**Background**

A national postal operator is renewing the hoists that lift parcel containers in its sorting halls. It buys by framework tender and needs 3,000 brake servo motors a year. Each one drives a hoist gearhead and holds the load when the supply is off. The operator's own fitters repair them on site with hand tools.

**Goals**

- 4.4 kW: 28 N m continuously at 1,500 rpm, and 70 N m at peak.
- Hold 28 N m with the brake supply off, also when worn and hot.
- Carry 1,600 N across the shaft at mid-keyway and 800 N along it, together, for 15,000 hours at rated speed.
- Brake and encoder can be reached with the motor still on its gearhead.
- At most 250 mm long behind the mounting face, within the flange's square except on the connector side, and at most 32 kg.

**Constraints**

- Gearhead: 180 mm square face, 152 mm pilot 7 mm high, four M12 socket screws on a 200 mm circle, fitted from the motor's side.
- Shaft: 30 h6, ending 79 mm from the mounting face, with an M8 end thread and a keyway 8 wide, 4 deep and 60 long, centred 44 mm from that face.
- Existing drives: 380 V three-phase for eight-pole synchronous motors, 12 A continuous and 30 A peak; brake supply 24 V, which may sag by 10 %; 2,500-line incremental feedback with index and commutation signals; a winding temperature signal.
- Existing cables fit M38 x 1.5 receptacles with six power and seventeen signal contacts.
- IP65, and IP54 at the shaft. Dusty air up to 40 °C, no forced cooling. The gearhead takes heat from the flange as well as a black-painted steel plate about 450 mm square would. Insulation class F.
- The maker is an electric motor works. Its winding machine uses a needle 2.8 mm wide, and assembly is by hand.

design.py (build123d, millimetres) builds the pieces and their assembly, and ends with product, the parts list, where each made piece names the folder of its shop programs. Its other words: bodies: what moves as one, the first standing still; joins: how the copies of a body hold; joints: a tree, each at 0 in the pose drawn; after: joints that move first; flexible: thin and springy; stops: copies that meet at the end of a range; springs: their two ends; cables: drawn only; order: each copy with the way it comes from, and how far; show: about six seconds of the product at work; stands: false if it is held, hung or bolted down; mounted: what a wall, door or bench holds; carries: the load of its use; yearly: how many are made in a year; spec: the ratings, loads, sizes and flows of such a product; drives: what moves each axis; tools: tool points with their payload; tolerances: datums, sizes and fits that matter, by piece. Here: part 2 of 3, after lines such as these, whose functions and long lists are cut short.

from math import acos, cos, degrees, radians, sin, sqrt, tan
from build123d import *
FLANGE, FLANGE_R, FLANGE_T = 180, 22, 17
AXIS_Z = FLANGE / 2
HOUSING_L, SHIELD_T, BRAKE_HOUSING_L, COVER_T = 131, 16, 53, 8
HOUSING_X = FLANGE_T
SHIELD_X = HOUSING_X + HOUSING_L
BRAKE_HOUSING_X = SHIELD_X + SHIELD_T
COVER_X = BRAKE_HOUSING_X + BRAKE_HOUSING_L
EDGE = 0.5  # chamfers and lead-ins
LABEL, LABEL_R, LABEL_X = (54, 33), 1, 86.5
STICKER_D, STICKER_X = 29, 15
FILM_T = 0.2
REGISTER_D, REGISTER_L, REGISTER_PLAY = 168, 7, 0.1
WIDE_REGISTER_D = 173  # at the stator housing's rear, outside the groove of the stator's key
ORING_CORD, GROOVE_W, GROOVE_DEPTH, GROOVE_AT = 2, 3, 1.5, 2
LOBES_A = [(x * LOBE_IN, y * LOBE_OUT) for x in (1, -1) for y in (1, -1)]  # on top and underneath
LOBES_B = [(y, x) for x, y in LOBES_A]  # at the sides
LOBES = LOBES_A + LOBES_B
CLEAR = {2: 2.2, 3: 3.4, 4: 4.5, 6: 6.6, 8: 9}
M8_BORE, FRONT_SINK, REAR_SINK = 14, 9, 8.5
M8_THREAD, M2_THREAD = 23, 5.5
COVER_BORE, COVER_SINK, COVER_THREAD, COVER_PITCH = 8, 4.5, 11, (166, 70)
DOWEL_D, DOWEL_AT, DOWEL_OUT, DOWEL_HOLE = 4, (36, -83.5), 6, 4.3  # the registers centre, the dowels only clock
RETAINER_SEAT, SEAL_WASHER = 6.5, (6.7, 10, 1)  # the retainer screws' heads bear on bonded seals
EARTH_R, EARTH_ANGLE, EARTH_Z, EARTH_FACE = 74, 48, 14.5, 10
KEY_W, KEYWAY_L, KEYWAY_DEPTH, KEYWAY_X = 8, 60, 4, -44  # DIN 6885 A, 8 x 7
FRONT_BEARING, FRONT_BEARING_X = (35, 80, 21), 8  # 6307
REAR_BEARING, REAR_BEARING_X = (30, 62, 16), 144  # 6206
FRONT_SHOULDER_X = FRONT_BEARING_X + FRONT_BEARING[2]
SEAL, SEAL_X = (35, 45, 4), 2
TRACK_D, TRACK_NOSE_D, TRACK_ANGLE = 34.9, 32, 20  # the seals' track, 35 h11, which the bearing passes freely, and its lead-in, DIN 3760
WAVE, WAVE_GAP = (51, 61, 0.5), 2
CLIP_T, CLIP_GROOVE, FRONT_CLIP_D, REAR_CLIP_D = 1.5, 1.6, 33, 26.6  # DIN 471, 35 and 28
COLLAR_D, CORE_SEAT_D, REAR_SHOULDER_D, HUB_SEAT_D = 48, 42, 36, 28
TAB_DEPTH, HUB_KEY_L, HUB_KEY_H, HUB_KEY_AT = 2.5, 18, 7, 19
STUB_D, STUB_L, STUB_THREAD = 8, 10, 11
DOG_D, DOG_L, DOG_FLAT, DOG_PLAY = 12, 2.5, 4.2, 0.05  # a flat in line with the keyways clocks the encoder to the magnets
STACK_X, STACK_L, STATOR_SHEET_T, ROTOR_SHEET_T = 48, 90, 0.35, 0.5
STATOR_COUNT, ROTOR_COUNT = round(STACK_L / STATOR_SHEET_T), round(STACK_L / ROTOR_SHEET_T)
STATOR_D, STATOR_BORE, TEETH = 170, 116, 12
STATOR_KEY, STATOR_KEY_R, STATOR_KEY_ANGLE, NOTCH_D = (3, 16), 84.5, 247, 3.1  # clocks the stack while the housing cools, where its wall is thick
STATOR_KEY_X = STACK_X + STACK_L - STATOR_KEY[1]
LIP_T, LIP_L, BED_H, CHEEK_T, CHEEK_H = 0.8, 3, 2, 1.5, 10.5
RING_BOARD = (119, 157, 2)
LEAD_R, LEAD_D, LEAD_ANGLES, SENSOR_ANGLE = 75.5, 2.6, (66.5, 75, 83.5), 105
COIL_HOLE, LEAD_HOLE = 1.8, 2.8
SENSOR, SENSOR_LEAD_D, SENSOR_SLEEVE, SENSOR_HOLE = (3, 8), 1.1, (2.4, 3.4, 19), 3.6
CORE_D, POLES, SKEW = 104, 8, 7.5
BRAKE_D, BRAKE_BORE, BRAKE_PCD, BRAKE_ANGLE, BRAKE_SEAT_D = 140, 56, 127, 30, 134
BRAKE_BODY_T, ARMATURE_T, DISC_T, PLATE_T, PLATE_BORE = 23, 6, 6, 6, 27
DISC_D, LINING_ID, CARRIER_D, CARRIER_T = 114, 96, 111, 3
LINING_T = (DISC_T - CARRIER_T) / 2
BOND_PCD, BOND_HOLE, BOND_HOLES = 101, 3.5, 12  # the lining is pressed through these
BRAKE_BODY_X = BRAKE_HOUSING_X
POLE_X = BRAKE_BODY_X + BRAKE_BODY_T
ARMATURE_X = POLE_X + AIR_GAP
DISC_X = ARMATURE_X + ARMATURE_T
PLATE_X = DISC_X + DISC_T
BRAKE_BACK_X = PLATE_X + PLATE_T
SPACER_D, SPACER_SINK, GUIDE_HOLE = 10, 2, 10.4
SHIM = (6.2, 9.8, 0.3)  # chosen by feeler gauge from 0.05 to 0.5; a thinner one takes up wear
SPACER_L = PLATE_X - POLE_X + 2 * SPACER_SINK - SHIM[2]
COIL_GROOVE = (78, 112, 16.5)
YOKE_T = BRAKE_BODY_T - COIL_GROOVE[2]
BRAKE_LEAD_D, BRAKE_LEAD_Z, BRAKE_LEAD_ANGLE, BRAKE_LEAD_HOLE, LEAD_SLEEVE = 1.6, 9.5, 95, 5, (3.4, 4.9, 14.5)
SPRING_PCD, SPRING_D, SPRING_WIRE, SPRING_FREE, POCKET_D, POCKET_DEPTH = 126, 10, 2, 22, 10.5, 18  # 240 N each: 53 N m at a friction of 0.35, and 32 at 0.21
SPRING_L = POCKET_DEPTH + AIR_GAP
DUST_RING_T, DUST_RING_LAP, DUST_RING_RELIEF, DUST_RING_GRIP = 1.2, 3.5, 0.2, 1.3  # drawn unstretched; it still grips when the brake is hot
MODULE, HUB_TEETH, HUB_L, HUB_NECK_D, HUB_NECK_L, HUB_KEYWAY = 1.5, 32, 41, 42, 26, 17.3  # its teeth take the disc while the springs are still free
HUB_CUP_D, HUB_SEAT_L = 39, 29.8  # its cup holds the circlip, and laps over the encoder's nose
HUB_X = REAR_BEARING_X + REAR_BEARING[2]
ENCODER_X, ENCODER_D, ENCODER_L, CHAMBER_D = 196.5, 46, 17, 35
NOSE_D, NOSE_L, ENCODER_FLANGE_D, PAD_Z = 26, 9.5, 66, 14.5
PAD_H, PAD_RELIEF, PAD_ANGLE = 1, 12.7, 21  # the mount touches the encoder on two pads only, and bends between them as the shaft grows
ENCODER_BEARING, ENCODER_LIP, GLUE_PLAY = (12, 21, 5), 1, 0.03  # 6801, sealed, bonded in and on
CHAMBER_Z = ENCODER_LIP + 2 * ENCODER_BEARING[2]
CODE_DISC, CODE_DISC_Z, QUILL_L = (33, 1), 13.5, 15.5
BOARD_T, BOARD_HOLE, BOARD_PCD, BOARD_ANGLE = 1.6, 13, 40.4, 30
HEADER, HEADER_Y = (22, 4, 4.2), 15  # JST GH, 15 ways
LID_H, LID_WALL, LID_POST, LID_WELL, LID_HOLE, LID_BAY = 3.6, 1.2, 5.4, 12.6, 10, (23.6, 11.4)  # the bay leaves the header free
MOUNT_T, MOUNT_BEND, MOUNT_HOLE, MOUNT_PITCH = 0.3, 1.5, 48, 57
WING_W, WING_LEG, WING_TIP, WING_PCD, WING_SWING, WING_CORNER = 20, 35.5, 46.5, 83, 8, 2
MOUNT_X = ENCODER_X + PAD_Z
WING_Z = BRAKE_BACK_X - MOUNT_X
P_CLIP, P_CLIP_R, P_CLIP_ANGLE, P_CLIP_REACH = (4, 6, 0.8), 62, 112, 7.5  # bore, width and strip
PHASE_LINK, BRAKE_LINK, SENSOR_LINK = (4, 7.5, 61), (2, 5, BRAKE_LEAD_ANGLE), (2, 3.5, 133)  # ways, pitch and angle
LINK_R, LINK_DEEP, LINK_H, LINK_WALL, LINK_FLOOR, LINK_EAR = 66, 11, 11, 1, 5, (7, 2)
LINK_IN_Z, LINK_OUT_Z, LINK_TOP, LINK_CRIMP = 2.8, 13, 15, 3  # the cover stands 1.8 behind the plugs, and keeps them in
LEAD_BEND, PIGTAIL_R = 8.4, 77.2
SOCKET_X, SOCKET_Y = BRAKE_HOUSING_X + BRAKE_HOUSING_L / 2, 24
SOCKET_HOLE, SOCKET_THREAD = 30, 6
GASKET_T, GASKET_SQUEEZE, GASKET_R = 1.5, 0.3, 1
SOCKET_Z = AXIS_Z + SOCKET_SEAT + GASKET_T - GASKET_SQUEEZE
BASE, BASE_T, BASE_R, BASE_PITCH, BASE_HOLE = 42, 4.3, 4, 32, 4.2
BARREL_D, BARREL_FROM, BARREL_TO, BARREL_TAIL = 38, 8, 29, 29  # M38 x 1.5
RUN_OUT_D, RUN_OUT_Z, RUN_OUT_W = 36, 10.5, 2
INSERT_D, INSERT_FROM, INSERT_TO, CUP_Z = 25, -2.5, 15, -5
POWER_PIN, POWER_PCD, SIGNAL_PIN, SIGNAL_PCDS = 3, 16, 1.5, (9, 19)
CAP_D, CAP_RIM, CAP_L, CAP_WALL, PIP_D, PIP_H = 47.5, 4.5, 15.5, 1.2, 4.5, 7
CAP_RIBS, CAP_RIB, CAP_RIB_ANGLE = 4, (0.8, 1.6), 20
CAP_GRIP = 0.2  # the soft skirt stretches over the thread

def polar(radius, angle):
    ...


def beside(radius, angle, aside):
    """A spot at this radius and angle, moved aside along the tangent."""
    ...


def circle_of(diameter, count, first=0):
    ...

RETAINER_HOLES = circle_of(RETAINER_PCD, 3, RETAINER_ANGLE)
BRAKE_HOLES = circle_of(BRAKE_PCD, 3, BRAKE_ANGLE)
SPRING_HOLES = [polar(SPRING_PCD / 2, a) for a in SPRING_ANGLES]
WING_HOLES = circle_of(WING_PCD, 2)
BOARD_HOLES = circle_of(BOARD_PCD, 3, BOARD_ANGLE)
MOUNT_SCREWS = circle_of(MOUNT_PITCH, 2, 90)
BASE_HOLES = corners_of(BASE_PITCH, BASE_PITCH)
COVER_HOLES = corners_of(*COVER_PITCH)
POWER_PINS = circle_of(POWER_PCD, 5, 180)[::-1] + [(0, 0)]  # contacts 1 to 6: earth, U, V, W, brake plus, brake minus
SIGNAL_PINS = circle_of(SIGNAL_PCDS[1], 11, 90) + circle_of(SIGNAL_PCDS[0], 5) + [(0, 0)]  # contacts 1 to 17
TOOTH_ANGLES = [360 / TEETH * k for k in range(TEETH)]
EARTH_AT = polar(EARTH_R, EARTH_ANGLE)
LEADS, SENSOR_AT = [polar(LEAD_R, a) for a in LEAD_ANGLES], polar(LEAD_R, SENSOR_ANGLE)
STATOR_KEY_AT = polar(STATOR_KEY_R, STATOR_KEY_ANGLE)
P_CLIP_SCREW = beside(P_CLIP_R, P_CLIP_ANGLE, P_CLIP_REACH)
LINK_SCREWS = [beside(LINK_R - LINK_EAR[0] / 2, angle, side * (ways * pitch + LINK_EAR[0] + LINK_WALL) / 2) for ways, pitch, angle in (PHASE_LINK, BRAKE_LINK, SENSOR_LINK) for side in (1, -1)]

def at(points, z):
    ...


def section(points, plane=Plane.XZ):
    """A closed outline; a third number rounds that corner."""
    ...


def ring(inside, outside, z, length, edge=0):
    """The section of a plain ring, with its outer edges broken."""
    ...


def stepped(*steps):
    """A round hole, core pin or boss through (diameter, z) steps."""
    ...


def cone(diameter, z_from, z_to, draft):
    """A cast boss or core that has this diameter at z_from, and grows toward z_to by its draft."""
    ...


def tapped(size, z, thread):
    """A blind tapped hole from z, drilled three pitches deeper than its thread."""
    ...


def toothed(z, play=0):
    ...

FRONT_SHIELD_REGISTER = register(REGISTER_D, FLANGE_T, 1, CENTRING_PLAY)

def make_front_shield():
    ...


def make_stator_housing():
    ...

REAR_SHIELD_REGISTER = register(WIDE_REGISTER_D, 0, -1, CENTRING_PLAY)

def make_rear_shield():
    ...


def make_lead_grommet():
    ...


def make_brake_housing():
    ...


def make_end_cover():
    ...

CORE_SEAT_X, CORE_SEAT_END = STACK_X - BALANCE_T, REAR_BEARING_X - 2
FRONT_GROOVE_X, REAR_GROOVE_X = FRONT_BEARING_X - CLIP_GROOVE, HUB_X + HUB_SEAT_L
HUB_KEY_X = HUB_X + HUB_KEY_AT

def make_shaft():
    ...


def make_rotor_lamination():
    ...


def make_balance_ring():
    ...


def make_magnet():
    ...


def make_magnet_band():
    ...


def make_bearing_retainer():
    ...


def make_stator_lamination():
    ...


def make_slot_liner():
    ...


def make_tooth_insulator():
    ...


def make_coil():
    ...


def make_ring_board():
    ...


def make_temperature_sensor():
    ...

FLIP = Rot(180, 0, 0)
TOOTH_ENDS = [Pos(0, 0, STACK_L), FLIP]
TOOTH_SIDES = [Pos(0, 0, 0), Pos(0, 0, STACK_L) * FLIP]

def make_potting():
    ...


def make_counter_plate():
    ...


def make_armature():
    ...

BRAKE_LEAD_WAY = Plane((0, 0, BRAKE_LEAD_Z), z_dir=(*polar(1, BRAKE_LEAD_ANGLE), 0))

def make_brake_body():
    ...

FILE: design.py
def make_brake_coil():
    with BuildPart() as coil:
        revolve(ring(COIL_GROOVE[0] + 0.2, COIL_GROOVE[1] - 0.2, YOKE_T, COIL_GROOVE[2] - EDGE, EDGE), Axis.Z)
    return coil.part


def make_sleeve(bore, outside, length):
    with BuildPart() as sleeve:
        revolve(ring(bore, outside, 0, length), Axis.Z)
    return sleeve.part


def make_dust_ring():
    """It grips the rims of magnet and counter plate, and stands clear of the armature between them."""
    rim, lap, length = BRAKE_D / 2, DUST_RING_LAP, PLATE_X - POLE_X + 2 * DUST_RING_LAP
    half = [(rim + DUST_RING_T, 0, EDGE), (rim + EDGE, 0), (rim - DUST_RING_GRIP, EDGE), (rim - DUST_RING_GRIP, lap - 1), (rim + DUST_RING_RELIEF, lap)]
    with BuildPart() as band:
        revolve(section(half + [(r, length - z, *corner) for r, z, *corner in half[::-1]]), Axis.Z)
    return band.part


SPACER_OD, SPACER_EDGE = SPACER_D - 0.05, 0.3


def make_brake_spacer():
    with BuildPart() as spacer:
        revolve(ring(CLEAR[6], SPACER_OD, 0, SPACER_L, SPACER_EDGE), Axis.Z)
    return spacer.part


def make_brake_spring():
    with BuildPart() as spring:
        revolve(ring(SPRING_D - 2 * SPRING_WIRE, SPRING_D, 0, SPRING_L), Axis.Z)
    return spring.part


HUB_TIP_D = MODULE * (HUB_TEETH + 2)
HUB_BLANK = [(HUB_NECK_D / 2 - 1, 0), (HUB_NECK_D / 2, 1), (HUB_NECK_D / 2, HUB_NECK_L), (HUB_TIP_D / 2, HUB_NECK_L), (HUB_TIP_D / 2, HUB_L - EDGE), (HUB_TIP_D / 2 - EDGE, HUB_L)]


def make_brake_hub():
    bore = HUB_SEAT_D / 2
    with BuildPart() as hub:
        revolve(section([(bore, EDGE), (bore + EDGE, 0), *HUB_BLANK, (HUB_CUP_D / 2, HUB_L), (HUB_CUP_D / 2, HUB_SEAT_L), (bore, HUB_SEAT_L)]), Axis.Z)
        extrude(toothed(0), HUB_L, mode=Mode.INTERSECT)
        with BuildSketch():
            Rectangle(HUB_KEYWAY, KEY_W, align=(Align.MIN, Align.CENTER))
        extrude(amount=HUB_L, mode=Mode.SUBTRACT)
    return hub.part


SPLINE_PLAY = 0.08


def make_disc_carrier():
    with BuildPart() as carrier:
        Cylinder(CARRIER_D / 2, CARRIER_T, align=(Align.CENTER, Align.CENTER, Align.MIN))
        extrude(toothed(0, SPLINE_PLAY), CARRIER_T, mode=Mode.SUBTRACT)
        with PolarLocations(BOND_PCD / 2, BOND_HOLES):
            Hole(BOND_HOLE / 2)
    return carrier.part


def make_brake_lining(stock=0):
    """Hot-pressed round the carrier's rim and through its holes, then faced on both sides to one thickness."""
    with BuildPart() as lining:
        revolve(ring(LINING_ID, DISC_D, -stock, DISC_T + 2 * stock), Axis.Z)
        revolve(ring(0, CARRIER_D, LINING_T, CARRIER_T), Axis.Z, mode=Mode.SUBTRACT)
        with Locations(*at(circle_of(BOND_PCD, BOND_HOLES), DISC_T / 2)):
            Cylinder(BOND_HOLE / 2, CARRIER_T)
    return lining.part


def make_link_socket(ways, pitch, wire):
    """It lies on the counter plate with X outward; its contacts are left out."""
    width, low = ways * pitch + LINK_WALL, (Align.MAX, Align.CENTER, Align.MIN)
    with BuildPart() as housing:
        Box(LINK_DEEP, width, LINK_H, align=low)
        with BuildSketch():
            with Locations((-LINK_EAR[0] / 2, 0)):
                SlotOverall(width + 2 * LINK_EAR[0], LINK_EAR[0], rotation=90)
                with GridLocations(0, width + LINK_EAR[0], 1, 2):
                    Circle(CLEAR[3] / 2, mode=Mode.SUBTRACT)
        extrude(amount=LINK_EAR[1])
        extrude(link_tongue(width), LINK_H, mode=Mode.SUBTRACT)
        with Locations(Plane.YZ * Pos(0, LINK_IN_Z)), GridLocations(pitch, 0, ways, 1):
            Hole(wire / 2 + 0.1, LINK_CRIMP)
    return housing.part


def link_tongue(width):
    """Where plug and socket mate; one corner is cut off as their key."""
    outer, inner, side = -LINK_WALL, LINK_WALL - LINK_DEEP, width / 2 - LINK_WALL
    return section([(outer, -side), (outer, side), (inner + 2, side), (inner, side - 2), (inner, -side)], Plane.XY.offset(LINK_FLOOR))


def make_link_plug(ways, pitch, wire):
    width = ways * pitch + LINK_WALL
    with BuildPart() as housing:
        extrude(link_tongue(width), LINK_H - LINK_FLOOR)
        chamfer(housing.edges().group_by(Axis.Z)[0], EDGE)
        with Locations((0, 0, LINK_H)):
            Box(LINK_DEEP + 2, width, LINK_TOP - LINK_H, align=(Align.MAX, Align.CENTER, Align.MIN))  # with a lip to pull it by
        with Locations(Plane.YZ * Pos(0, LINK_OUT_Z)), GridLocations(pitch, 0, ways, 1):
            Hole(wire / 2 + 0.1, LINK_CRIMP)
    return housing.part


# ---------------------------------------------------------------- encoder
QUILL_D, ENCODER_SEAT_D = ENCODER_BEARING[0] - GLUE_PLAY, ENCODER_BEARING[1] + GLUE_PLAY
ENCODER_BORE = [(CHAMBER_D / 2, ENCODER_L), (CHAMBER_D / 2, CHAMBER_Z), (ENCODER_SEAT_D / 2 + 0.3, CHAMBER_Z), (ENCODER_SEAT_D / 2, CHAMBER_Z - 0.3),
                (ENCODER_SEAT_D / 2, ENCODER_LIP), (9.5, ENCODER_LIP), (9.5, 0)]
ENCODER_NOSE = [(NOSE_D / 2 - EDGE, 0), (NOSE_D / 2, EDGE), (NOSE_D / 2, NOSE_L), (ENCODER_FLANGE_D / 2 - EDGE, NOSE_L), (ENCODER_FLANGE_D / 2, NOSE_L + EDGE)]
ENCODER_RIM = [(ENCODER_FLANGE_D / 2, PAD_Z), (ENCODER_D / 2, PAD_Z), (ENCODER_D / 2, ENCODER_L - EDGE), (ENCODER_D / 2 - EDGE, ENCODER_L)]
RELIEF_PATH_R = (ENCODER_D + PAD_RELIEF) / 2 + EDGE
QUILL = [(QUILL_D / 2 - EDGE, -DOG_L), (QUILL_D / 2, EDGE - DOG_L), (QUILL_D / 2, CHAMBER_Z), (7, CHAMBER_Z), (7, CHAMBER_Z + 1), (10, CHAMBER_Z + 1), (10, CODE_DISC_Z),
         (5.5, CODE_DISC_Z), (5.5, QUILL_L - 0.3), (5.2, QUILL_L)]
QUILL_MOUTH_D = STUB_D + 0.4


def make_encoder_body():
    with BuildPart() as body:
        revolve(section([*ENCODER_NOSE, *ENCODER_RIM, *ENCODER_BORE]), Axis.Z)
        with BuildSketch(Plane.XY.offset(PAD_Z)):
            with PolarLocations(0, 2):
                SlotArc(Edge.make_circle(RELIEF_PATH_R, start_angle=PAD_ANGLE - 90, end_angle=90 - PAD_ANGLE), PAD_RELIEF)
        extrude(amount=PAD_H, dir=(0, 0, -1), mode=Mode.SUBTRACT)
        with Locations(*BOARD_HOLES):
            add(tapped(2, ENCODER_L, -M2_THREAD), mode=Mode.SUBTRACT)
        with Locations(*MOUNT_SCREWS):
            Hole(3 / 2)
    return body.part


def make_encoder_shaft():
    with BuildPart() as quill:
        revolve(section([(0, -DOG_L), *QUILL, (0, QUILL_L)]), Axis.Z)
        add(stepped((QUILL_MOUTH_D, -DOG_L), (QUILL_MOUTH_D, 0), (STUB_D, 0.4), (STUB_D, STUB_L), (CLEAR[4], STUB_L), (CLEAR[4], QUILL_L)), mode=Mode.SUBTRACT)
        with Locations((0, DOG_FLAT + DOG_PLAY)):  # leaves the dog that lies on the shaft's flat
            Box(DOG_D, DOG_D, DOG_L, align=(Align.CENTER, Align.MAX, Align.MAX), mode=Mode.SUBTRACT)
    return quill.part


def lid_bay(grow):
    with BuildSketch() as outline:
        with Locations((0, LID_BAY[1] + ENCODER_D / 2)):
            RectangleRounded(LID_BAY[0] + 2 * grow, ENCODER_D + 2 * grow, EDGE + grow)
    return outline.sketch


def lid_outline(inset):
    with BuildSketch() as outline:
        Circle(ENCODER_D / 2 - inset)
        add(lid_bay(inset), mode=Mode.SUBTRACT)
    return outline.sketch


def make_encoder_cap():
    """Its rim and its well both bear on the board, so that the code disc is shut in."""
    room = LID_H - LID_WALL
    with BuildPart() as lid:
        add(cone(ENCODER_D, 0, LID_H, -1))
        extrude(lid_bay(0), LID_H, taper=-1, mode=Mode.SUBTRACT)
        with BuildSketch():
            add(lid_outline(LID_WALL))
            Circle(LID_WELL / 2 + LID_WALL, mode=Mode.SUBTRACT)
            with PolarLocations(BOARD_PCD / 2 + LID_POST / 2, 3, BOARD_ANGLE):
                SlotCenterToCenter(LID_POST, LID_POST, mode=Mode.SUBTRACT)
        extrude(amount=room, mode=Mode.SUBTRACT)
        add(stepped((LID_WELL, 0), (LID_WELL - 0.2, room), (LID_HOLE, room), (LID_HOLE, LID_H)), mode=Mode.SUBTRACT)
        with Locations(*BOARD_HOLES):
            Hole(CLEAR[2] / 2)
    return lid.part


def make_blind_grommet():
    waist, under = LID_HOLE + 0.2, -LID_WALL
    with BuildPart() as grommet:
        add(stepped((waist, under - 0.7), (waist + 0.8, under - 0.2), (waist + 0.8, under), (waist, under), (waist, 0), (waist + 3, 0), (waist + 2, 0.8)))
        add(stepped((waist - 2, under - 0.7), (waist - 2, -0.2)), mode=Mode.SUBTRACT)
    return grommet.part


def make_code_disc():
    with BuildPart() as disc:
        revolve(ring(11.1, CODE_DISC[0], 0, CODE_DISC[1]), Axis.Z)
    return disc.part


def make_encoder_board():
    with BuildPart() as board:
        revolve(ring(BOARD_HOLE, ENCODER_D, 0, BOARD_T), Axis.Z)
        with Locations(*BOARD_HOLES):
            Hole(CLEAR[2] / 2)
    return board.part


def make_encoder_header():
    with BuildPart() as header:
        Box(*HEADER, align=(Align.CENTER, Align.CENTER, Align.MIN))
        with Locations((0, 0.5, HEADER[2] / 2)):
            Box(20, HEADER[1] - 1, 3, mode=Mode.SUBTRACT)
        with Locations((0, 0.5, HEADER[2] - 0.5)):
            Box(4, HEADER[1] - 1, 1, mode=Mode.SUBTRACT)  # keyway
    return header.part


def make_encoder_plug():
    with BuildPart() as plug:
        with Locations((0, 2, HEADER[2] / 2)):
            Box(20, 6, 3)
        with Locations((0, 2, HEADER[2] - 0.3)):
            Box(3.8, 6, 0.8)  # key and latch
    return plug.part


def make_spring_mount():
    t, r = MOUNT_T, MOUNT_BEND
    half = [(WING_LEG + t, t, r + t), (WING_LEG + t, WING_Z + t, r), (WING_TIP, WING_Z + t), (WING_TIP, WING_Z), (WING_LEG, WING_Z, r + t), (WING_LEG, 0, r)]
    with BuildPart() as mount:
        extrude(section(half + [(-p[0], *p[1:]) for p in half[::-1]]), ENCODER_FLANGE_D, both=True)
        with BuildSketch(Plane.XY.offset(1)):
            RectangleRounded(2 * WING_TIP, WING_W, WING_CORNER)
            Circle(ENCODER_FLANGE_D / 2)
            Circle(MOUNT_HOLE / 2, mode=Mode.SUBTRACT)
            with Locations(*MOUNT_SCREWS):
                Circle(CLEAR[3] / 2, mode=Mode.SUBTRACT)
            with PolarLocations(0, 2):  # slots to trim the encoder to the rotor's poles
                SlotArc(Edge.make_circle(WING_PCD / 2, start_angle=-WING_SWING, end_angle=WING_SWING), CLEAR[3], mode=Mode.SUBTRACT)
        extrude(amount=WING_Z - 2, mode=Mode.INTERSECT)
    return mount.part


# ---------------------------------------------------------------- receptacles, caps and labels (Z up)
def make_receptacle_gasket():
    with BuildPart() as gasket:
        with BuildSketch():
            RectangleRounded(BASE, BASE, GASKET_R)
            Circle(SOCKET_HOLE / 2, mode=Mode.SUBTRACT)
            with Locations(*BASE_HOLES):
                Circle(BASE_HOLE / 2, mode=Mode.SUBTRACT)
        extrude(amount=GASKET_T)
    return gasket.part


def make_receptacle_base():
    with BuildPart() as base:
        with BuildSketch():
            RectangleRounded(BASE, BASE, BASE_R)
            Circle(BARREL_TAIL / 2, mode=Mode.SUBTRACT)
            with Locations(*BASE_HOLES):
                Circle(BASE_HOLE / 2, mode=Mode.SUBTRACT)
        extrude(amount=BASE_T)
        revolve(ring(BARREL_TAIL, BARREL_D - 1, BASE_T, BARREL_FROM - BASE_T), Axis.Z)
    return base.part


def make_receptacle_barrel():
    r, mouth = BARREL_D / 2, 16.5
    with BuildPart() as barrel:
        revolve(section([(INSERT_D / 2, INSERT_FROM), (BARREL_TAIL / 2, INSERT_FROM), (BARREL_TAIL / 2, BARREL_FROM), (r - 0.8, BARREL_FROM), (r, BARREL_FROM + 0.8),
                         (r, BARREL_TO - 0.8), (r - 0.8, BARREL_TO), (mouth, BARREL_TO), (mouth, INSERT_TO), (INSERT_D / 2, INSERT_TO)]), Axis.Z)
        revolve(ring(RUN_OUT_D, BARREL_D + 1, RUN_OUT_Z, RUN_OUT_W), Axis.Z, mode=Mode.SUBTRACT)
        with Locations((mouth, 0, INSERT_TO)):
            Box(3, 3, BARREL_TO - INSERT_TO - 1, align=(Align.CENTER, Align.CENTER, Align.MIN))  # the plug's key
    return barrel.part


def make_power_insert():
    with BuildPart() as insert:
        add(stepped((INSERT_D, INSERT_FROM), (INSERT_D, INSERT_TO)))
        with BuildSketch(Plane.XY.offset(INSERT_TO)):  # barriers between the contacts
            with PolarLocations(7.5, 5):
                Rectangle(9, 1)
            Circle(4.5)
            Circle(3.5, mode=Mode.SUBTRACT)
        extrude(amount=6)
        with Locations(*POWER_PINS):
            Hole(POWER_PIN / 2)
    return insert.part


def make_signal_insert():
    with BuildPart() as insert:
        add(stepped((INSERT_D, INSERT_FROM), (INSERT_D, INSERT_TO)))
        with Locations(*SIGNAL_PINS):
            Hole(SIGNAL_PIN / 2)
    return insert.part


def make_contact(diameter):
    with BuildPart() as pin:
        add(stepped((diameter, CUP_Z), (diameter, BARREL_TO - 4)))
        fillet(pin.edges().sort_by(Axis.Z)[-1], diameter / 3)
    return pin.part


def make_dust_cap():
    w, grip, rim = CAP_WALL, BARREL_D / 2 - CAP_GRIP, CAP_D / 2
    mouth = grip + CAP_L * tan(radians(1))
    with BuildPart() as cap:
        revolve(section([(0, 0), (grip, 0), (mouth, -CAP_L), (mouth + w - 0.4, -CAP_L), (grip + w + 0.1, 0), (rim - w - 0.1, 0), (rim - w, w - CAP_RIM), (rim, w - CAP_RIM), (rim - 0.1, w, 1),
                         (PIP_D / 2, w, 1), (PIP_D / 2 - 1, w + PIP_H, 1), (0, w + PIP_H)]), Axis.Z)
        with BuildSketch():
            with PolarLocations(grip + w + 0.1, CAP_RIBS, CAP_RIB_ANGLE):
                Rectangle(*CAP_RIB)
        extrude(amount=-CAP_L, taper=0.5)
    return cap.part


def make_rating_label():
    with BuildPart() as label:
        with BuildSketch():
            RectangleRounded(*LABEL, LABEL_R)
        extrude(amount=FILM_T)
    return label.part


def make_sticker():
    with BuildPart() as sticker:
        Cylinder(STICKER_D / 2, FILM_T, align=(Align.CENTER, Align.CENTER, Align.MIN))
    return sticker.part


# ---------------------------------------------------------------- standard parts
def make_screw(size, length):
    head, key = {2: (3.8, 1.5), 3: (5.5, 2.5), 4: (7, 3), 6: (10, 5), 8: (13, 6)}[size]
    with BuildPart() as screw:
        add(stepped((0.85 * size, -length), (size, 0.1 * size - length), (size, 0), (head, 0), (head, 0.9 * size), (0.9 * head, size)))
        with BuildSketch(Plane.XY.offset(size)):
            RegularPolygon(key / 2, 6, major_radius=False)
        extrude(amount=-0.55 * size, mode=Mode.SUBTRACT)
    return screw.part


def make_dowel(diameter, length):
    with BuildPart() as dowel:
        revolve(ring(0, diameter, 0, length, diameter / 10), Axis.Z)
    return dowel.part


LOCK_WASHER = (4.3, 9, 0.5)  # DIN 137, pressed flat


def make_washer(bore, outside, thickness):
    with BuildPart() as washer:
        revolve(ring(bore, outside, 0, thickness), Axis.Z)
    return washer.part


def make_p_clip():
    bore, width, t = P_CLIP
    with BuildPart() as clip:
        with BuildSketch(Plane.YZ):
            with Locations((0, bore / 2 + t)):
                Circle(bore / 2 + t)
            Rectangle(P_CLIP_REACH + width / 2 + EDGE, 2 * t, align=Align.MIN)
            with Locations((0, bore / 2 + t)):
                Circle(bore / 2, mode=Mode.SUBTRACT)
        extrude(amount=width / 2, both=True)
        with Locations((0, P_CLIP_REACH)):
            Hole(CLEAR[3] / 2)
    return clip.part


def make_inner_ring(bearing, land, edge, ball=0, balls=0):
    """The inner ring and, in the main bearings, the balls."""
    bore, outside, width = bearing
    with BuildPart() as race:
        revolve(section([(bore / 2, 0, edge), (land / 2, 0), (land / 2, width), (bore / 2, width, edge)]), Axis.Z)
        if ball:
            with Locations(*at(circle_of((bore + outside) / 2, balls, 90), width / 2)):
                Sphere(ball / 2)
    return race.part


def make_outer_ring(bearing, land, lip, edge, ball=0):
    """The outer ring with both shields and, in the main bearings, its raceway."""
    bore, outside, width = bearing
    with BuildPart() as race:
        revolve(section([(land / 2 + 0.1, 0.3), (lip / 2, 0.3), (lip / 2, 0), (outside / 2, 0, edge), (outside / 2, width, edge), (lip / 2, width), (lip / 2, width - 0.3), (land / 2 + 0.1, width - 0.3)]), Axis.Z)
        if ball:
            revolve(ring(bore, lip, 1, width - 2), Axis.Z, mode=Mode.SUBTRACT)
            with Locations((0, 0, width / 2)):
                Torus((bore + outside) / 4, ball / 2 + 0.05, mode=Mode.SUBTRACT)
    return race.part


def make_lip_seal():
    shaft, outside, width = TRACK_D / 2, SEAL[1] / 2 + 0.1, SEAL[2]  # its rubber rim is sold oversize
    with BuildPart() as seal:
        revolve(section([(shaft + 1, 0), (outside, 0, 0.5), (outside, width), (outside - 1.2, width), (outside - 1.2, 1.2), (shaft + 1.8, 1.2), (shaft + 1, width - 0.4), (shaft - 0.15, width - 1)]), Axis.Z)
    return seal.part


def make_o_ring(bore):
    with BuildPart() as cord:
        Torus((bore + ORING_CORD) / 2, ORING_CORD / 2)
    return cord.part


def make_wave_washer():
    inside, outside, t = WAVE
    rise = WAVE_GAP + 0.2 - t  # it is 3.5 high when free, and drawn only 0.2 higher than its room
    wave = lambda d: Edge.make_spline([Vector(*polar(d / 2, a), rise * (1 - cos(radians(4 * a))) / 2) for a in range(0, 360, 9)], periodic=True)
    with BuildPart() as washer:
        add(Solid.extrude(Face.make_surface_from_curves(wave(inside), wave(outside)), (0, 0, t)))
    return washer.part


def make_circlip(groove, width, lug):
    r = groove / 2
    with BuildPart() as clip:
        with BuildSketch():
            with Locations((0, -width / 4)):
                Circle(r + 0.75 * width)
            with Locations((0, r + lug / 2 - 0.5)):
                RectangleRounded(2 * lug + 2, lug + 1, 2)
            Circle(r, mode=Mode.SUBTRACT)
            Rectangle(2, groove, align=(Align.CENTER, Align.MIN), mode=Mode.SUBTRACT)
            with Locations((lug / 2 + 1, r + lug / 2), (-lug / 2 - 1, r + lug / 2)):
                Circle(1, mode=Mode.SUBTRACT)
        extrude(amount=CLIP_T)
    return clip.part


def make_hub_key():
    with BuildPart() as key:
        with BuildSketch():
            SlotOverall(HUB_KEY_L, KEY_W)
        extrude(amount=HUB_KEY_H)
    return key.part


LUG_T, LUG_REACH, LUG_H = 0.8, 7.5, 9


def make_earth_lug():
    with BuildPart() as lug:
        with BuildSketch():
            Circle(4)
            Rectangle(4, LUG_REACH, align=(Align.CENTER, Align.MIN))
            Circle(4.3 / 2, mode=Mode.SUBTRACT)
        extrude(amount=LUG_T)
        with Locations((0, LUG_REACH)):
            add(stepped((4.4, 0), (4.4, LUG_H)))
            add(stepped((LEAD_HOLE, 2), (LEAD_HOLE, LUG_H)), mode=Mode.SUBTRACT)
    return lug.part


# ---------------------------------------------------------------- places
def station(x, spot=(0, 0), turn=0):
    """On the axis, or at a spot beside it, facing the rear."""
    return Location(Plane((x, spot[0], AXIS_Z + spot[1]), x_dir=(0, 1, 0), z_dir=(1, 0, 0))) * Rot(0, 0, turn)


def link(ways, pitch, angle):
    """On the counter plate, facing outward."""
    return station(BRAKE_BACK_X, polar(LINK_R, angle), angle)


def socket(side, spot=(0, 0), z=0):
    """On the power receptacle (1) or the feedback receptacle (-1)."""
    return Pos(SOCKET_X + spot[0], side * SOCKET_Y + spot[1], SOCKET_Z + z)


GROOVE_MIDDLE = GROOVE_AT + GROOVE_W / 2
BOARD_X = ENCODER_X + ENCODER_L
RING_BOARD_X, SENSOR_X = STACK_X + STACK_L + CHEEK_H, STACK_X + STACK_L + 1
CAP_X = BOARD_X + BOARD_T + LID_H

if __name__ == "__main__":
    stator_sheet, rotor_sheet, liner, insulator, coil, magnet = make_stator_lamination(), make_rotor_lamination(), make_slot_liner(), make_tooth_insulator(), make_coil(), make_magnet()
    balance_ring, spacer, shim, spring = make_balance_ring(), make_brake_spacer(), make_washer(*SHIM), make_brake_spring()
    gasket, base, barrel, cap = make_receptacle_gasket(), make_receptacle_base(), make_receptacle_barrel(), make_dust_cap()
    power_pin, signal_pin, o_ring = make_contact(POWER_PIN), make_contact(SIGNAL_PIN), make_o_ring(REGISTER_D - 2 * GROOVE_DEPTH)
    small_inner, small_outer = make_inner_ring(ENCODER_BEARING, 14.9, 0.3), make_outer_ring(ENCODER_BEARING, 14.9, 18.2, 0.3)
    m8, m8_long, m6, m6_long = make_screw(8, 25), make_screw(8, 80), make_screw(6, 30), make_screw(6, 50)
    m4, m4_short, m3, m3_short, m2 = make_screw(4, 12), make_screw(4, 10), make_screw(3, 6), make_screw(3, 5), make_screw(2, 10)
    seal_washer, lock_washer = make_washer(*SEAL_WASHER), make_washer(*LOCK_WASHER)
    encoder_bearings = [station(ENCODER_X + ENCODER_LIP + k * ENCODER_BEARING[2]) for k in range(2)]
    assembly = Compound(children=[
        station(0) * make_front_shield(),  # Front shield-1
        station(HOUSING_X) * make_stator_housing(),  # Stator housing-1
        station(SHIELD_X) * make_rear_shield(),  # Rear shield-1
        station(BRAKE_HOUSING_X) * make_brake_housing(),  # Brake housing-1
        station(COVER_X) * make_end_cover(),  # End cover-1
        station(0) * make_shaft(),  # Shaft-1
        *[station(STACK_X + k * STACK_L / STATOR_COUNT) * stator_sheet for k in range(STATOR_COUNT)],  # Stator lamination
        *[station(STACK_X, turn=a) * side * liner for a in TOOTH_ANGLES for side in TOOTH_SIDES],  # Slot liner
        *[station(STACK_X, turn=a) * end * insulator for end in TOOTH_ENDS for a in TOOTH_ANGLES],  # Tooth insulator
        *[station(STACK_X, turn=a) * coil for a in TOOTH_ANGLES],  # Stator coil
        station(RING_BOARD_X) * make_ring_board(),  # Ring board-1
        station(SENSOR_X, SENSOR_AT) * make_temperature_sensor(),  # Temperature sensor-1
        station(SENSOR_X + SENSOR[1], SENSOR_AT) * make_sleeve(*SENSOR_SLEEVE),  # Sensor sleeve-1
        station(STACK_X) * make_potting(),  # Potting-1
        station(STATOR_KEY_X, STATOR_KEY_AT) * make_dowel(*STATOR_KEY),  # Stator key-1
        station(SHIELD_X) * make_lead_grommet(),  # Lead grommet-1
        *[station(STACK_X + k * ROTOR_SHEET_T) * rotor_sheet for k in range(ROTOR_COUNT)],  # Rotor lamination
        *[station(STACK_X + (row + 0.5) * STACK_L / 2, turn=360 / POLES * k + (row - 0.5) * SKEW) * magnet for row in range(2) for k in range(POLES)],  # Magnet
        station(CORE_SEAT_X) * make_magnet_band(),  # Magnet band-1
        *[station(x) * balance_ring for x in (CORE_SEAT_X, STACK_X + STACK_L)],  # Balance ring
        station(FRONT_BEARING_X) * make_inner_ring(FRONT_BEARING, 49.5, 1.5, 13.5, 8),  # Front bearing inner-1
        station(FRONT_BEARING_X) * make_outer_ring(FRONT_BEARING, 49.5, 67, 1.5, 13.5),  # Front bearing outer-1
        station(REAR_BEARING_X) * make_inner_ring(REAR_BEARING, 40.3, 1, 9.5, 9),  # Rear bearing inner-1

        station(REAR_BEARING_X) * make_outer_ring(REAR_BEARING, 40.3, 53, 1, 9.5),  # Rear bearing outer-1
        station(FRONT_SHOULDER_X) * make_bearing_retainer(),  # Bearing retainer-1
        station(FRONT_BEARING_X - CLIP_T) * make_circlip(FRONT_CLIP_D, 3.9, 5.6),  # Front circlip-1
        station(REAR_GROOVE_X) * make_circlip(REAR_CLIP_D, 3.2, 4.7),  # Rear circlip-1
        station(SEAL_X) * make_lip_seal(),  # Lip seal-1
        station(HUB_X - 0.2) * make_wave_washer(),  # Wave washer-1
        *[station(x) * o_ring for x in (HOUSING_X + GROOVE_MIDDLE, BRAKE_HOUSING_X + GROOVE_MIDDLE, COVER_X - GROOVE_MIDDLE)],  # O-ring
        station(SHIELD_X - GROOVE_MIDDLE) * make_o_ring(WIDE_REGISTER_D - 2 * GROOVE_DEPTH),  # Stator O-ring-1
        station(HOUSING_X - DOWEL_OUT, DOWEL_AT) * make_dowel(DOWEL_D, 2 * DOWEL_OUT),  # Front dowel-1
        station(SHIELD_X - DOWEL_OUT, DOWEL_AT) * make_dowel(DOWEL_D, SHIELD_T + 2 * DOWEL_OUT),  # Rear dowel-1
        *[station(FRONT_SINK, p) * FLIP * m8 for p in LOBES],  # Front screw
        *[station(RETAINER_SEAT, p) * FLIP * seal_washer for p in RETAINER_HOLES],  # Seal washer
        *[station(RETAINER_SEAT - SEAL_WASHER[2], p) * FLIP * m6 for p in RETAINER_HOLES],  # Retainer screw
        *[station(BRAKE_HOUSING_X - REAR_SINK, p) * m8 for p in LOBES_A],  # Shield screw
        *[station(COVER_X - REAR_SINK, p) * m8_long for p in LOBES_B],  # Housing screw
        *[station(COVER_X + COVER_T - COVER_SINK, p) * m4 for p in COVER_HOLES],  # Cover screw
        station(SHIELD_X + EARTH_Z, EARTH_AT, EARTH_ANGLE) * make_earth_lug(),  # Earth lug-1
        station(SHIELD_X + EARTH_Z + LUG_T, EARTH_AT) * lock_washer,  # Lock washer-1
        station(SHIELD_X + EARTH_Z + LUG_T + LOCK_WASHER[2], EARTH_AT) * make_screw(4, 8),  # Earth screw-1
        Pos(HUB_KEY_X, 0, AXIS_Z + HUB_SEAT_D / 2 - KEYWAY_DEPTH) * make_hub_key(),  # Hub key-1
        station(HUB_X, turn=90) * make_brake_hub(),  # Brake hub-1
        station(BRAKE_BODY_X) * make_brake_body(),  # Brake body-1
        station(BRAKE_BODY_X) * make_brake_coil(),  # Brake coil-1
        station(BRAKE_BODY_X) * BRAKE_LEAD_WAY.offset(COIL_GROOVE[1] / 2).location * make_sleeve(*LEAD_SLEEVE),  # Lead sleeve-1
        *[station(POLE_X - POCKET_DEPTH, p) * spring for p in SPRING_HOLES],  # Brake spring
        *[station(POLE_X - SPACER_SINK, p) * shim for p in BRAKE_HOLES],  # Brake shim
        *[station(POLE_X - SPACER_SINK + SHIM[2], p) * spacer for p in BRAKE_HOLES],  # Brake spacer
        station(ARMATURE_X) * make_armature(),  # Armature-1
        station(DISC_X + LINING_T) * make_disc_carrier(),  # Disc carrier-1
        station(DISC_X) * make_brake_lining(),  # Brake lining-1
        station(PLATE_X) * make_counter_plate(),  # Counter plate-1
        *[station(BRAKE_BACK_X, p) * m6_long for p in BRAKE_HOLES],  # Brake screw
        station(POLE_X - DUST_RING_LAP) * make_dust_ring(),  # Dust ring-1
        link(*PHASE_LINK) * make_link_socket(*PHASE_LINK[:2], LEAD_D),  # Phase socket-1
        link(*PHASE_LINK) * make_link_plug(*PHASE_LINK[:2], LEAD_D),  # Phase plug-1
        link(*BRAKE_LINK) * make_link_socket(*BRAKE_LINK[:2], BRAKE_LEAD_D),  # Brake socket-1
        link(*BRAKE_LINK) * make_link_plug(*BRAKE_LINK[:2], BRAKE_LEAD_D),  # Brake plug-1
        link(*SENSOR_LINK) * make_link_socket(*SENSOR_LINK[:2], SENSOR_LEAD_D),  # Sensor socket-1
        link(*SENSOR_LINK) * make_link_plug(*SENSOR_LINK[:2], SENSOR_LEAD_D),  # Sensor plug-1
        *[station(BRAKE_BACK_X + LINK_EAR[1], p) * m3 for p in LINK_SCREWS],  # Socket screw
        station(ENCODER_X) * make_encoder_body(),  # Encoder body-1
        station(ENCODER_X) * make_encoder_shaft(),  # Encoder shaft-1
        *[place * small_inner for place in encoder_bearings],  # Encoder bearing inner
        *[place * small_outer for place in encoder_bearings],  # Encoder bearing outer
        station(ENCODER_X + CODE_DISC_Z) * make_code_disc(),  # Code disc-1
        station(BOARD_X) * make_encoder_board(),  # Encoder board-1
        station(BOARD_X + BOARD_T, (0, HEADER_Y)) * make_encoder_header(),  # Encoder header-1
        station(BOARD_X + BOARD_T, (0, HEADER_Y)) * make_encoder_plug(),  # Encoder plug-1
        station(BOARD_X + BOARD_T) * make_encoder_cap(),  # Encoder cap-1
        station(CAP_X) * make_blind_grommet(),  # Blind grommet-1
        *[station(CAP_X, p) * m2 for p in BOARD_HOLES],  # Board screw
        station(MOUNT_X) * make_spring_mount(),  # Spring mount-1
        *[station(MOUNT_X + MOUNT_T, p) * m3_short for p in MOUNT_SCREWS],  # Mount screw
        *[station(BRAKE_BACK_X + MOUNT_T, p) * m3 for p in WING_HOLES],  # Wing screw
        station(ENCODER_X + QUILL_L) * lock_washer,  # Lock washer-2
        station(ENCODER_X + QUILL_L + LOCK_WASHER[2]) * make_screw(4, 16),  # Centre screw-1
        station(BRAKE_BACK_X, polar(P_CLIP_R, P_CLIP_ANGLE), P_CLIP_ANGLE) * make_p_clip(),  # Cable clip-1
        station(BRAKE_BACK_X + 2 * P_CLIP[2], P_CLIP_SCREW) * m3,  # Clip screw-1
        *[socket(side, z=GASKET_SQUEEZE - GASKET_T) * gasket for side in (1, -1)],  # Receptacle gasket
        socket(1) * base,  # Power base-1
        socket(1) * barrel,  # Power barrel-1
        socket(1) * make_power_insert(),  # Power insert-1
        *[socket(1, p) * power_pin for p in POWER_PINS],  # Power contact
        socket(-1) * base,  # Feedback base-1
        socket(-1) * barrel,  # Feedback barrel-1
        socket(-1) * make_signal_insert(),  # Feedback insert-1
        *[socket(-1, p) * signal_pin for p in SIGNAL_PINS],  # Feedback contact
        *[socket(side, p, BASE_T) * m4_short for side in (1, -1) for p in BASE_HOLES],  # Receptacle screw
        *[socket(side, z=BARREL_TO) * cap for side in (1, -1)],  # Dust cap
        Pos(LABEL_X, 0, FLANGE) * make_rating_label(),  # Rating label-1
        Pos(STICKER_X, 0, FLANGE) * make_sticker(),  # Sticker-1
    ])


# ---------------------------------------------------------------- the product
def copies(piece, count, first=1):
    return [f"{piece}-{k}" for k in range(first, first + count)]


def made(folder, material, finish):
    return {"folder": folder, "material": material, "finish": finish}


def bought(name, material, finish, grams, **more):
    return {"bought": name, "material": material, "finish": finish, "grams": grams, **more}


def black_screw(size):
    return {"bought": f"ISO4762 {size}", "finish": "blackened steel"}


FRONT, REAR, UP = [-1, 0, 0], [1, 0, 0], [0, 0, 1]


def put(names, way=None, travel=None, **more):
    return {"put": [names] if isinstance(names, str) else names, **({"from": way, "travel": travel} if way else {}), **more}


def lead(diameter, colour, *points):
    """A lead through (station, y, height over the axis, direction)."""
    return {"d": diameter, "finish": f"{colour} plastic", "through": [["frame", [x, y, AXIS_Z + z], way] for x, y, z, way in points]}


def cup(side, spot):
    return SOCKET_X + spot[0], side * SOCKET_Y + spot[1], SOCKET_Z + CUP_Z - AXIS_Z, UP


def heading(x, radius, angle, rearward, outward, onward=0, aside=0):
    """A lead's point by station, radius and angle, and its direction there."""
    return x, *beside(radius, angle, aside), [rearward, *beside(outward, angle, onward)]


def into_link(link, way, z, reach):
    """A lead's last bend: from along the brake, so far outside the link, inward into one of its ways."""
    ways, pitch, angle = link
    x, aside, r = BRAKE_BACK_X + z - LEAD_BEND, (way - (ways - 1) / 2) * pitch, LINK_R + reach - LEAD_BEND
    bend = [heading(x + along, r + out, angle, out, -along, aside=aside) for out, along in (polar(LEAD_BEND, a) for a in (0, 30, 60, 90))]
    return [*bend, heading(x + LEAD_BEND, LINK_R - LINK_CRIMP, angle, 0, -1, aside=aside)]


def to_socket(link, way):
    return into_link(link, way, LINK_IN_Z, LEAD_BEND)


def pigtail(diameter, colour, link, way, end, *between):
    """From a plug's way to a receptacle's contact."""
    from_plug = [(x, y, z, [-part for part in ahead]) for x, y, z, ahead in into_link(link, way, LINK_OUT_Z, PIGTAIL_R - LINK_R)[::-1]]
    return lead(diameter, colour, *from_plug, *between, end)


BLACK = "#161618 paint"
FRONT_BEARING_UNIT, REAR_BEARING_UNIT = "ball bearing 6307-2Z/C3 35 x 80 x 21", "ball bearing 6206-2Z 30 x 62 x 16"
ENCODER_BEARING_UNIT = "ball bearing 6801-2RU 12 x 21 x 5, sealed, grease for 150 C"
PHASE_UNIT, BRAKE_UNIT, SENSOR_UNIT = "4 ways, pitch 7.5, keyed, 630 V 32 A, 130 C", "2 ways, pitch 5, keyed, 250 V 10 A, 130 C", "2 ways, pitch 3.5, keyed, 160 V 5 A, 130 C"
POWER_UNIT, FEEDBACK_UNIT = "aviation receptacle M38 x 1.5, 6 contacts, 500 V 35 A, IP65", "aviation receptacle M38 x 1.5, 17 contacts, 5 A, IP65"
STATOR_SHEETS, ROTOR_SHEETS = copies("Stator lamination", STATOR_COUNT), copies("Rotor lamination", ROTOR_COUNT)
LINERS, INSULATORS, COILS, MAGNETS = copies("Slot liner", 2 * TEETH), copies("Tooth insulator", 2 * TEETH), copies("Stator coil", TEETH), copies("Magnet", 2 * POLES)
POWER_PARTS = ["Power base-1", "Power barrel-1", "Power insert-1", *copies("Power contact", len(POWER_PINS))]
FEEDBACK_PARTS = ["Feedback base-1", "Feedback barrel-1", "Feedback insert-1", *copies("Feedback contact", len(SIGNAL_PINS))]
LEAD_X, LUG_AT = RING_BOARD_X + RING_BOARD[2], [a + b for a, b in zip(EARTH_AT, polar(LUG_REACH, EARTH_ANGLE + 90))]
PLUG_X, LOOM_X = BOARD_X + BOARD_T + HEADER[2] / 2, BRAKE_BACK_X + P_CLIP[0] / 2 + P_CLIP[2]
EARTH_COLOUR, PHASE_COLOURS, BRAKE_COLOURS = "#9bbd1e", ("brown", "black", "grey"), ("red", "blue")
FEEDBACK_CONTACTS = (1, 2, 3, 4, 5, 6, 14, 15, 9, 10, 11, 12, 16, 17)  # for the plug's ways 1 to 14: 5 V, 0 V and the pairs A, B, Z, U, V, W
LOOM = sorted(circle_of(3.1, 10, 18) + circle_of(1.3, 4), key=lambda core: core[1])  # how their cores lie in the clip


def encoder_core(way, contact):
    deep, aside = LOOM[way]
    in_clip = [heading(LOOM_X + deep, radius, P_CLIP_ANGLE, 0, 1, aside=aside) for radius in (P_CLIP_R - P_CLIP[1], BRAKE_D / 2)]
    colour = ("red", "black")[way] if way < 2 else ("green", "yellow")[way % 2]
    return lead(0.8, colour, (PLUG_X, 1.25 * (7 - way), HEADER_Y + 5, UP), *in_clip,
                heading(BRAKE_BACK_X - 2.5, BRAKE_D / 2 + 5.3 + deep, P_CLIP_ANGLE, -1, 0, aside=aside), cup(-1, SIGNAL_PINS[contact - 1]))


def phase_lead(way, colour):
    start, end = LEAD_ANGLES[way - 1], PHASE_LINK[2] + degrees((way - 1.5) * PHASE_LINK[1] / LEAD_R)
    return lead(LEAD_D, colour, heading(LEAD_X, LEAD_R, start, 1, 0), heading(BRAKE_BODY_X, LEAD_R, start, 1, 0),
                heading(POLE_X - 5, LINK_R + LEAD_BEND, (start + end) / 2, 1, 0, (end - start) / 18), *to_socket(PHASE_LINK, way))


def brake_lead(way, colour):
    x, aside, bend = BRAKE_BODY_X + BRAKE_LEAD_Z, (way - 0.5) * (BRAKE_LEAD_D + 0.1), 5.6
    out = [heading(x + bend - back, BRAKE_D / 2 - 1 + up, BRAKE_LEAD_ANGLE, up, back, aside=aside) for back, up in (polar(bend, a) for a in (0, 45, 90))]
    return lead(BRAKE_LEAD_D, colour, heading(x, COIL_GROOVE[1] / 2 - 0.1, BRAKE_LEAD_ANGLE, 0, 1, aside=aside), *out, *to_socket(BRAKE_LINK, way))


def sensor_lead(way):
    aside = (way - 0.5) * (SENSOR_LEAD_D + 0.1)
    return lead(SENSOR_LEAD_D, "white", *[heading(SENSOR_X + SENSOR[1] + along, LEAD_R, SENSOR_ANGLE, 1, 0, aside=aside) for along in (0, SENSOR_SLEEVE[2])],
                heading(POLE_X - 5, LINK_R + LEAD_BEND, (SENSOR_ANGLE + SENSOR_LINK[2]) / 2, 1, 0, 1.5, 4 * aside), *to_socket(SENSOR_LINK, way))


product = {
    "name": "Brake servo motor, 180 mm flange, 4.4 kW",
    "yearly": 3000,
    "pieces": {
        "Front shield": {**made("front_shield", "aluminium A356", "aluminium"), "inside": "cast aluminium"},
        "Stator housing": made("stator_housing", "aluminium 6063-T6", BLACK),
        "Rear shield": made("rear_shield", "aluminium A356", BLACK),
        "Brake housing": made("brake_housing", "aluminium A356", BLACK),
        "End cover": made("end_cover", "aluminium A380", BLACK),
        "Shaft": made("shaft", "steel C45", "steel"),
        "Stator lamination": made("stator_lamination", "electrical steel M270-35A", "steel"),
        "Rotor lamination": made("rotor_lamination", "electrical steel M400-50A", "steel"),
        "Tooth insulator": made("tooth_insulator", "PPS-GF40", "#c9b48a plastic"),
        "Ring board": made("ring_board", "FR4", "green plastic"),
        "Balance ring": made("balance_ring", "aluminium 5052-H32", "aluminium"),
        "Bearing retainer": made("bearing_retainer", "mild steel S235", "zinc steel"),
        "Brake hub": made("brake_hub", "steel C45", "blackened steel"),
        "Counter plate": made("counter_plate", "steel C45", "blackened steel"),
        "Disc carrier": made("disc_carrier", "steel C45", "blackened steel"),
        "Brake lining": made("brake_lining", "bakelite", "#5c4632 plastic"),
        "Dust ring": made("dust_ring", "rubber EPDM", "black rubber"),
        "Armature": made("armature", "mild steel S235", "blackened steel"),
        "Brake spacer": made("brake_spacer", "free-cutting steel 11SMnPb30", "blackened steel"),
        "Brake spring": made("brake_spring", "spring steel", "steel"),
        "Brake body": made("brake_body", "mild steel S235", "zinc steel"),
        "Encoder body": made("encoder_body", "aluminium 6061-T6", "aluminium"),
        "Encoder shaft": made("encoder_shaft", "brass C360", "brass"),
        "Encoder board": made("encoder_board", "FR4", "green plastic"),
        "Encoder cap": made("encoder_cap", "PBT-GF30", "black plastic"),
        "Spring mount": {**made("spring_mount", "stainless spring steel 301", "stainless steel"), "flexible": True},
        "Lead grommet": made("lead_grommet", "silicone", "black rubber"),
        "Receptacle gasket": made("receptacle_gasket", "rubber NBR", "black rubber"),
        "Dust cap": {**made("dust_cap", "LDPE", "translucent white plastic"), "flexible": True},
        "Rating label": made("rating_label", "PET", "white plastic"),
        "Sticker": made("sticker", "PET", "#f0402c plastic"),
        "Slot liner": bought("aramid insulating paper 0.25, class H", "card", "#d9c79a plastic", 0.6, flexible=True),
        "Stator coil": bought("enamelled copper wire 1.5, class H, 35 turns", "copper", "copper", 136),
        "Temperature sensor": bought("silicon temperature sensor KTY84-130, in two sleeves for reinforced insulation, with leads", "glass", "blue plastic", 0.15),
        "Sensor sleeve": bought("silicone glass sleeving, 2.4 bore, 0.5 wall, 4 kV, class H", "glass fibre", "white plastic", 0.15),
        "Potting": bought("epoxy potting resin, class F", "resin", "clear", 300),
        "Magnet": bought("NdFeB N42UH arc magnet 38.7 x 44.5 x 4.8, nickel plated", "neodymium", "nickel", 50),
        "Magnet band": bought("resin glass-fibre banding tape", "glass fibre", "#b7a45a plastic", 26),
        "Front bearing inner": bought(FRONT_BEARING_UNIT, "bearing steel 100Cr6", "steel", 220),
        "Front bearing outer": bought(FRONT_BEARING_UNIT, "bearing steel 100Cr6", "steel", 240),
        "Rear bearing inner": bought(REAR_BEARING_UNIT, "bearing steel 100Cr6", "steel", 95),
        "Rear bearing outer": bought(REAR_BEARING_UNIT, "bearing steel 100Cr6", "steel", 105),
        "Encoder bearing inner": bought(ENCODER_BEARING_UNIT, "bearing steel 100Cr6", "steel", 2),
        "Encoder bearing outer": bought(ENCODER_BEARING_UNIT, "bearing steel 100Cr6", "steel", 4),
        "Front circlip": bought("circlip DIN 471 35 x 1.5", "spring steel", "blackened steel", 4, flexible=True),
        "Rear circlip": bought("circlip DIN 471 28 x 1.5", "spring steel", "blackened steel", 3, flexible=True),
        "Lip seal": bought("shaft lip seal 35 x 45 x 4 NBR", "rubber NBR", "black rubber", 4),
        "Wave washer": bought("bearing preload wave washer 51 x 61 x 0.5, four waves, 130 N at a height of 2", "spring steel", "blackened steel", 3.5, flexible=True),
        "O-ring": {"bought": "ORING 160x2", "material": "rubber NBR"},  # both sizes are drawn as fitted, stretched onto their grooves
        "Stator O-ring": {"bought": "ORING 165x2", "material": "rubber NBR"},
        "Seal washer": bought("bonded seal washer M6, 6.7 x 10 x 1", "mild steel S235", "zinc steel", 0.3),
        "Lock washer": {"bought": "DIN137 M4"},
        "Stator key": {"bought": "ISO2338 3x16"},
        "Front dowel": {"bought": "ISO2338 4x12"},
        "Rear dowel": {"bought": "ISO2338 4x28"},
        "Hub key": bought("parallel key DIN 6885 A 8 x 7 x 18", "steel C45", "steel", 7),
        "Brake shim": bought("shim ring 6.2 x 9.8 x 0.3, from a set of 0.05 to 0.5", "spring steel", "steel", 0.1),
        "Brake coil": bought("enamelled copper wire 0.53, class H, 700 turns, taped: coil 24 V 36 W", "copper", "copper", 413),
        "Lead sleeve": bought("varnished glass sleeving, 3.4 bore, class F", "glass fibre", "white plastic", 0.2),
        "Phase socket": bought(f"crimp socket with ears, {PHASE_UNIT}", "PBT-GF30 V0", "green plastic", 5),
        "Phase plug": bought(f"crimp plug, {PHASE_UNIT}", "PBT-GF30 V0", "green plastic", 5),
        "Brake socket": bought(f"crimp socket with ears, {BRAKE_UNIT}", "PBT-GF30 V0", "orange plastic", 2),
        "Brake plug": bought(f"crimp plug, {BRAKE_UNIT}", "PBT-GF30 V0", "orange plastic", 1.7),
        "Sensor socket": bought(f"crimp socket with ears, {SENSOR_UNIT}", "PBT-GF30 V0", "grey plastic", 1.5),
        "Sensor plug": bought(f"crimp plug, {SENSOR_UNIT}", "PBT-GF30 V0", "grey plastic", 1.2),
        "Blind grommet": bought("blind grommet for a hole of 10 in a wall of 1.2", "silicone", "black rubber", 0.2),
        "Cable clip": bought("P-clip 4 x 6, plated steel, dip coated", "mild steel S235", "black plastic", 1),
        "Code disc": bought("reflective glass code disc 33, 2500 lines, index and 8-pole tracks", "glass", "chrome", 2),
        "Encoder header": bought("JST GH header SM15B-GHS-TB, 105 C", "PA6", "white plastic", 0.5),
        "Encoder plug": bought("JST GH plug GHR-15V-S, 105 C", "PA6", "#e6e0cc plastic", 0.4),
        "Earth lug": bought("ring terminal M4, 90 degrees, 2.5 mm2", "copper", "tin", 1),
        "Power base": bought(POWER_UNIT, "zinc", BLACK, 35),
        "Power barrel": bought(POWER_UNIT, "zinc", "nickel", 65),
        "Power insert": bought(POWER_UNIT, "PBT-GF30 V0", "black plastic", 13),
        "Power contact": bought(POWER_UNIT, "brass C360", "gold", 1.8),
        "Feedback base": bought(FEEDBACK_UNIT, "zinc", BLACK, 35),
        "Feedback barrel": bought(FEEDBACK_UNIT, "zinc", "nickel", 65),
        "Feedback insert": bought(FEEDBACK_UNIT, "PBT-GF30 V0", "black plastic", 13),
        "Feedback contact": bought(FEEDBACK_UNIT, "brass C360", "gold", 0.5),
        "Front screw": black_screw("M8x25"),
        "Shield screw": black_screw("M8x25"),
        "Housing screw": black_screw("M8x80"),
        "Retainer screw": black_screw("M6x30"),  # drawn up to 3 N m; these, the brake's screws and the encoder's are set with thread locker
        "Brake screw": black_screw("M6x50"),
        "Cover screw": black_screw("M4x12"),
        "Receptacle screw": black_screw("M4x10"),
        "Earth screw": {"bought": "ISO4762 M4x8"},
        "Centre screw": black_screw("M4x16"),
        "Mount screw": black_screw("M3x5"),
        "Wing screw": black_screw("M3x6"),
        "Clip screw": black_screw("M3x6"),
        "Socket screw": black_screw("M3x6"),
        "Board screw": black_screw("M2x10"),
    },
    "tolerances": {
        "Stator housing": {"features": [{"at": [REGISTER_D / 2, 0, REGISTER_L - 1], "size": "JS7"}, {"at": [WIDE_REGISTER_D / 2, 0, HOUSING_L - REGISTER_L + 1], "size": "JS7"}]},
        "Front shield": {"features": [{"at": [FRONT_SHIELD_REGISTER[0][0], 0, FLANGE_T + GROOVE_AT / 2], "size": "js6"}]},
        "Rear shield": {"features": [{"at": [REAR_SHIELD_REGISTER[0][0], 0, -GROOVE_AT / 2], "size": "js6"}]},
    },
    "bodies": {
        "frame": ["Stator housing-1"],
        "rotor": ["Shaft-1", *ROTOR_SHEETS, *MAGNETS, "Magnet band-1", *copies("Balance ring", 2), "Front bearing inner-1", "Rear bearing inner-1", "Front circlip-1", "Rear circlip-1",
                  "Hub key-1", "Brake hub-1", "Encoder shaft-1", *copies("Encoder bearing inner", 2), "Code disc-1", "Lock washer-2", "Centre screw-1",
                  "Disc carrier-1", "Brake lining-1"],  # the lined disc also floats on the hub's teeth, by half the air gap
        "armature": ["Armature-1"],
    },
    "joins": [
        # both stacks are bonded by their varnish, shrunk into or onto their seats, and keyed there
        *[[a, b, "glue"] for stack in (STATOR_SHEETS, ROTOR_SHEETS) for a, b in zip(stack, stack[1:])],
        *[[sheet, "Stator housing-1", "press"] for sheet in STATOR_SHEETS],
        *[[sheet, "Shaft-1", "press"] for sheet in ROTOR_SHEETS],
        ["Stator key-1", "Stator housing-1", "glue"],
        *[[name, "Potting-1", "glue"] for name in (*LINERS, *INSULATORS, *COILS, "Ring board-1", "Temperature sensor-1", "Sensor sleeve-1", STATOR_SHEETS[0], STATOR_SHEETS[-1])],
        *[[name, "Ring board-1", "solder"] for name in COILS],
        *[[name, ROTOR_SHEETS[ROTOR_COUNT // 4 + k // POLES * ROTOR_COUNT // 2], "glue"] for k, name in enumerate(MAGNETS)],  # each to all the sheets under it
        *[[name, "Magnet band-1", "glue"] for name in (*MAGNETS, *copies("Balance ring", 2))],
        *[[name, "Shaft-1", "press"] for name in (*copies("Balance ring", 2), "Front bearing inner-1", "Rear bearing inner-1")],
        ["Front circlip-1", "Shaft-1", "snap"], ["Rear circlip-1", "Shaft-1", "snap"],
        ["Front bearing outer-1", "Front shield-1", "press"], ["Lip seal-1", "Front shield-1", "press"], ["Lead grommet-1", "Rear shield-1", "press"],
        ["Front dowel-1", "Front shield-1", "press"], ["Rear dowel-1", "Rear shield-1", "press"],
        ["Brake lining-1", "Disc carrier-1", "overmould"], ["Dust ring-1", "Brake body-1", "press"], ["Dust ring-1", "Counter plate-1", "press"],
        *[[f"{name} plug-1", f"{name} socket-1", "press"] for name in ("Phase", "Brake", "Sensor")],
        ["Brake coil-1", "Brake body-1", "glue"], ["Lead sleeve-1", "Brake body-1", "glue"],
        *[[name, "Encoder body-1", "glue"] for name in copies("Encoder bearing outer", 2)],
        *[[name, "Encoder shaft-1", "glue"] for name in copies("Encoder bearing inner", 2)],
        ["Code disc-1", "Encoder shaft-1", "glue"], ["Blind grommet-1", "Encoder cap-1", "press"],
        ["Encoder header-1", "Encoder board-1", "solder"], ["Encoder plug-1", "Encoder header-1", "press"],  # the plug also latches
        ["Dust cap-1", "Power barrel-1", "press"], ["Dust cap-2", "Feedback barrel-1", "press"],
        ["Rating label-1", "Stator housing-1", "glue"], ["Sticker-1", "Stator housing-1", "glue"],
    ],
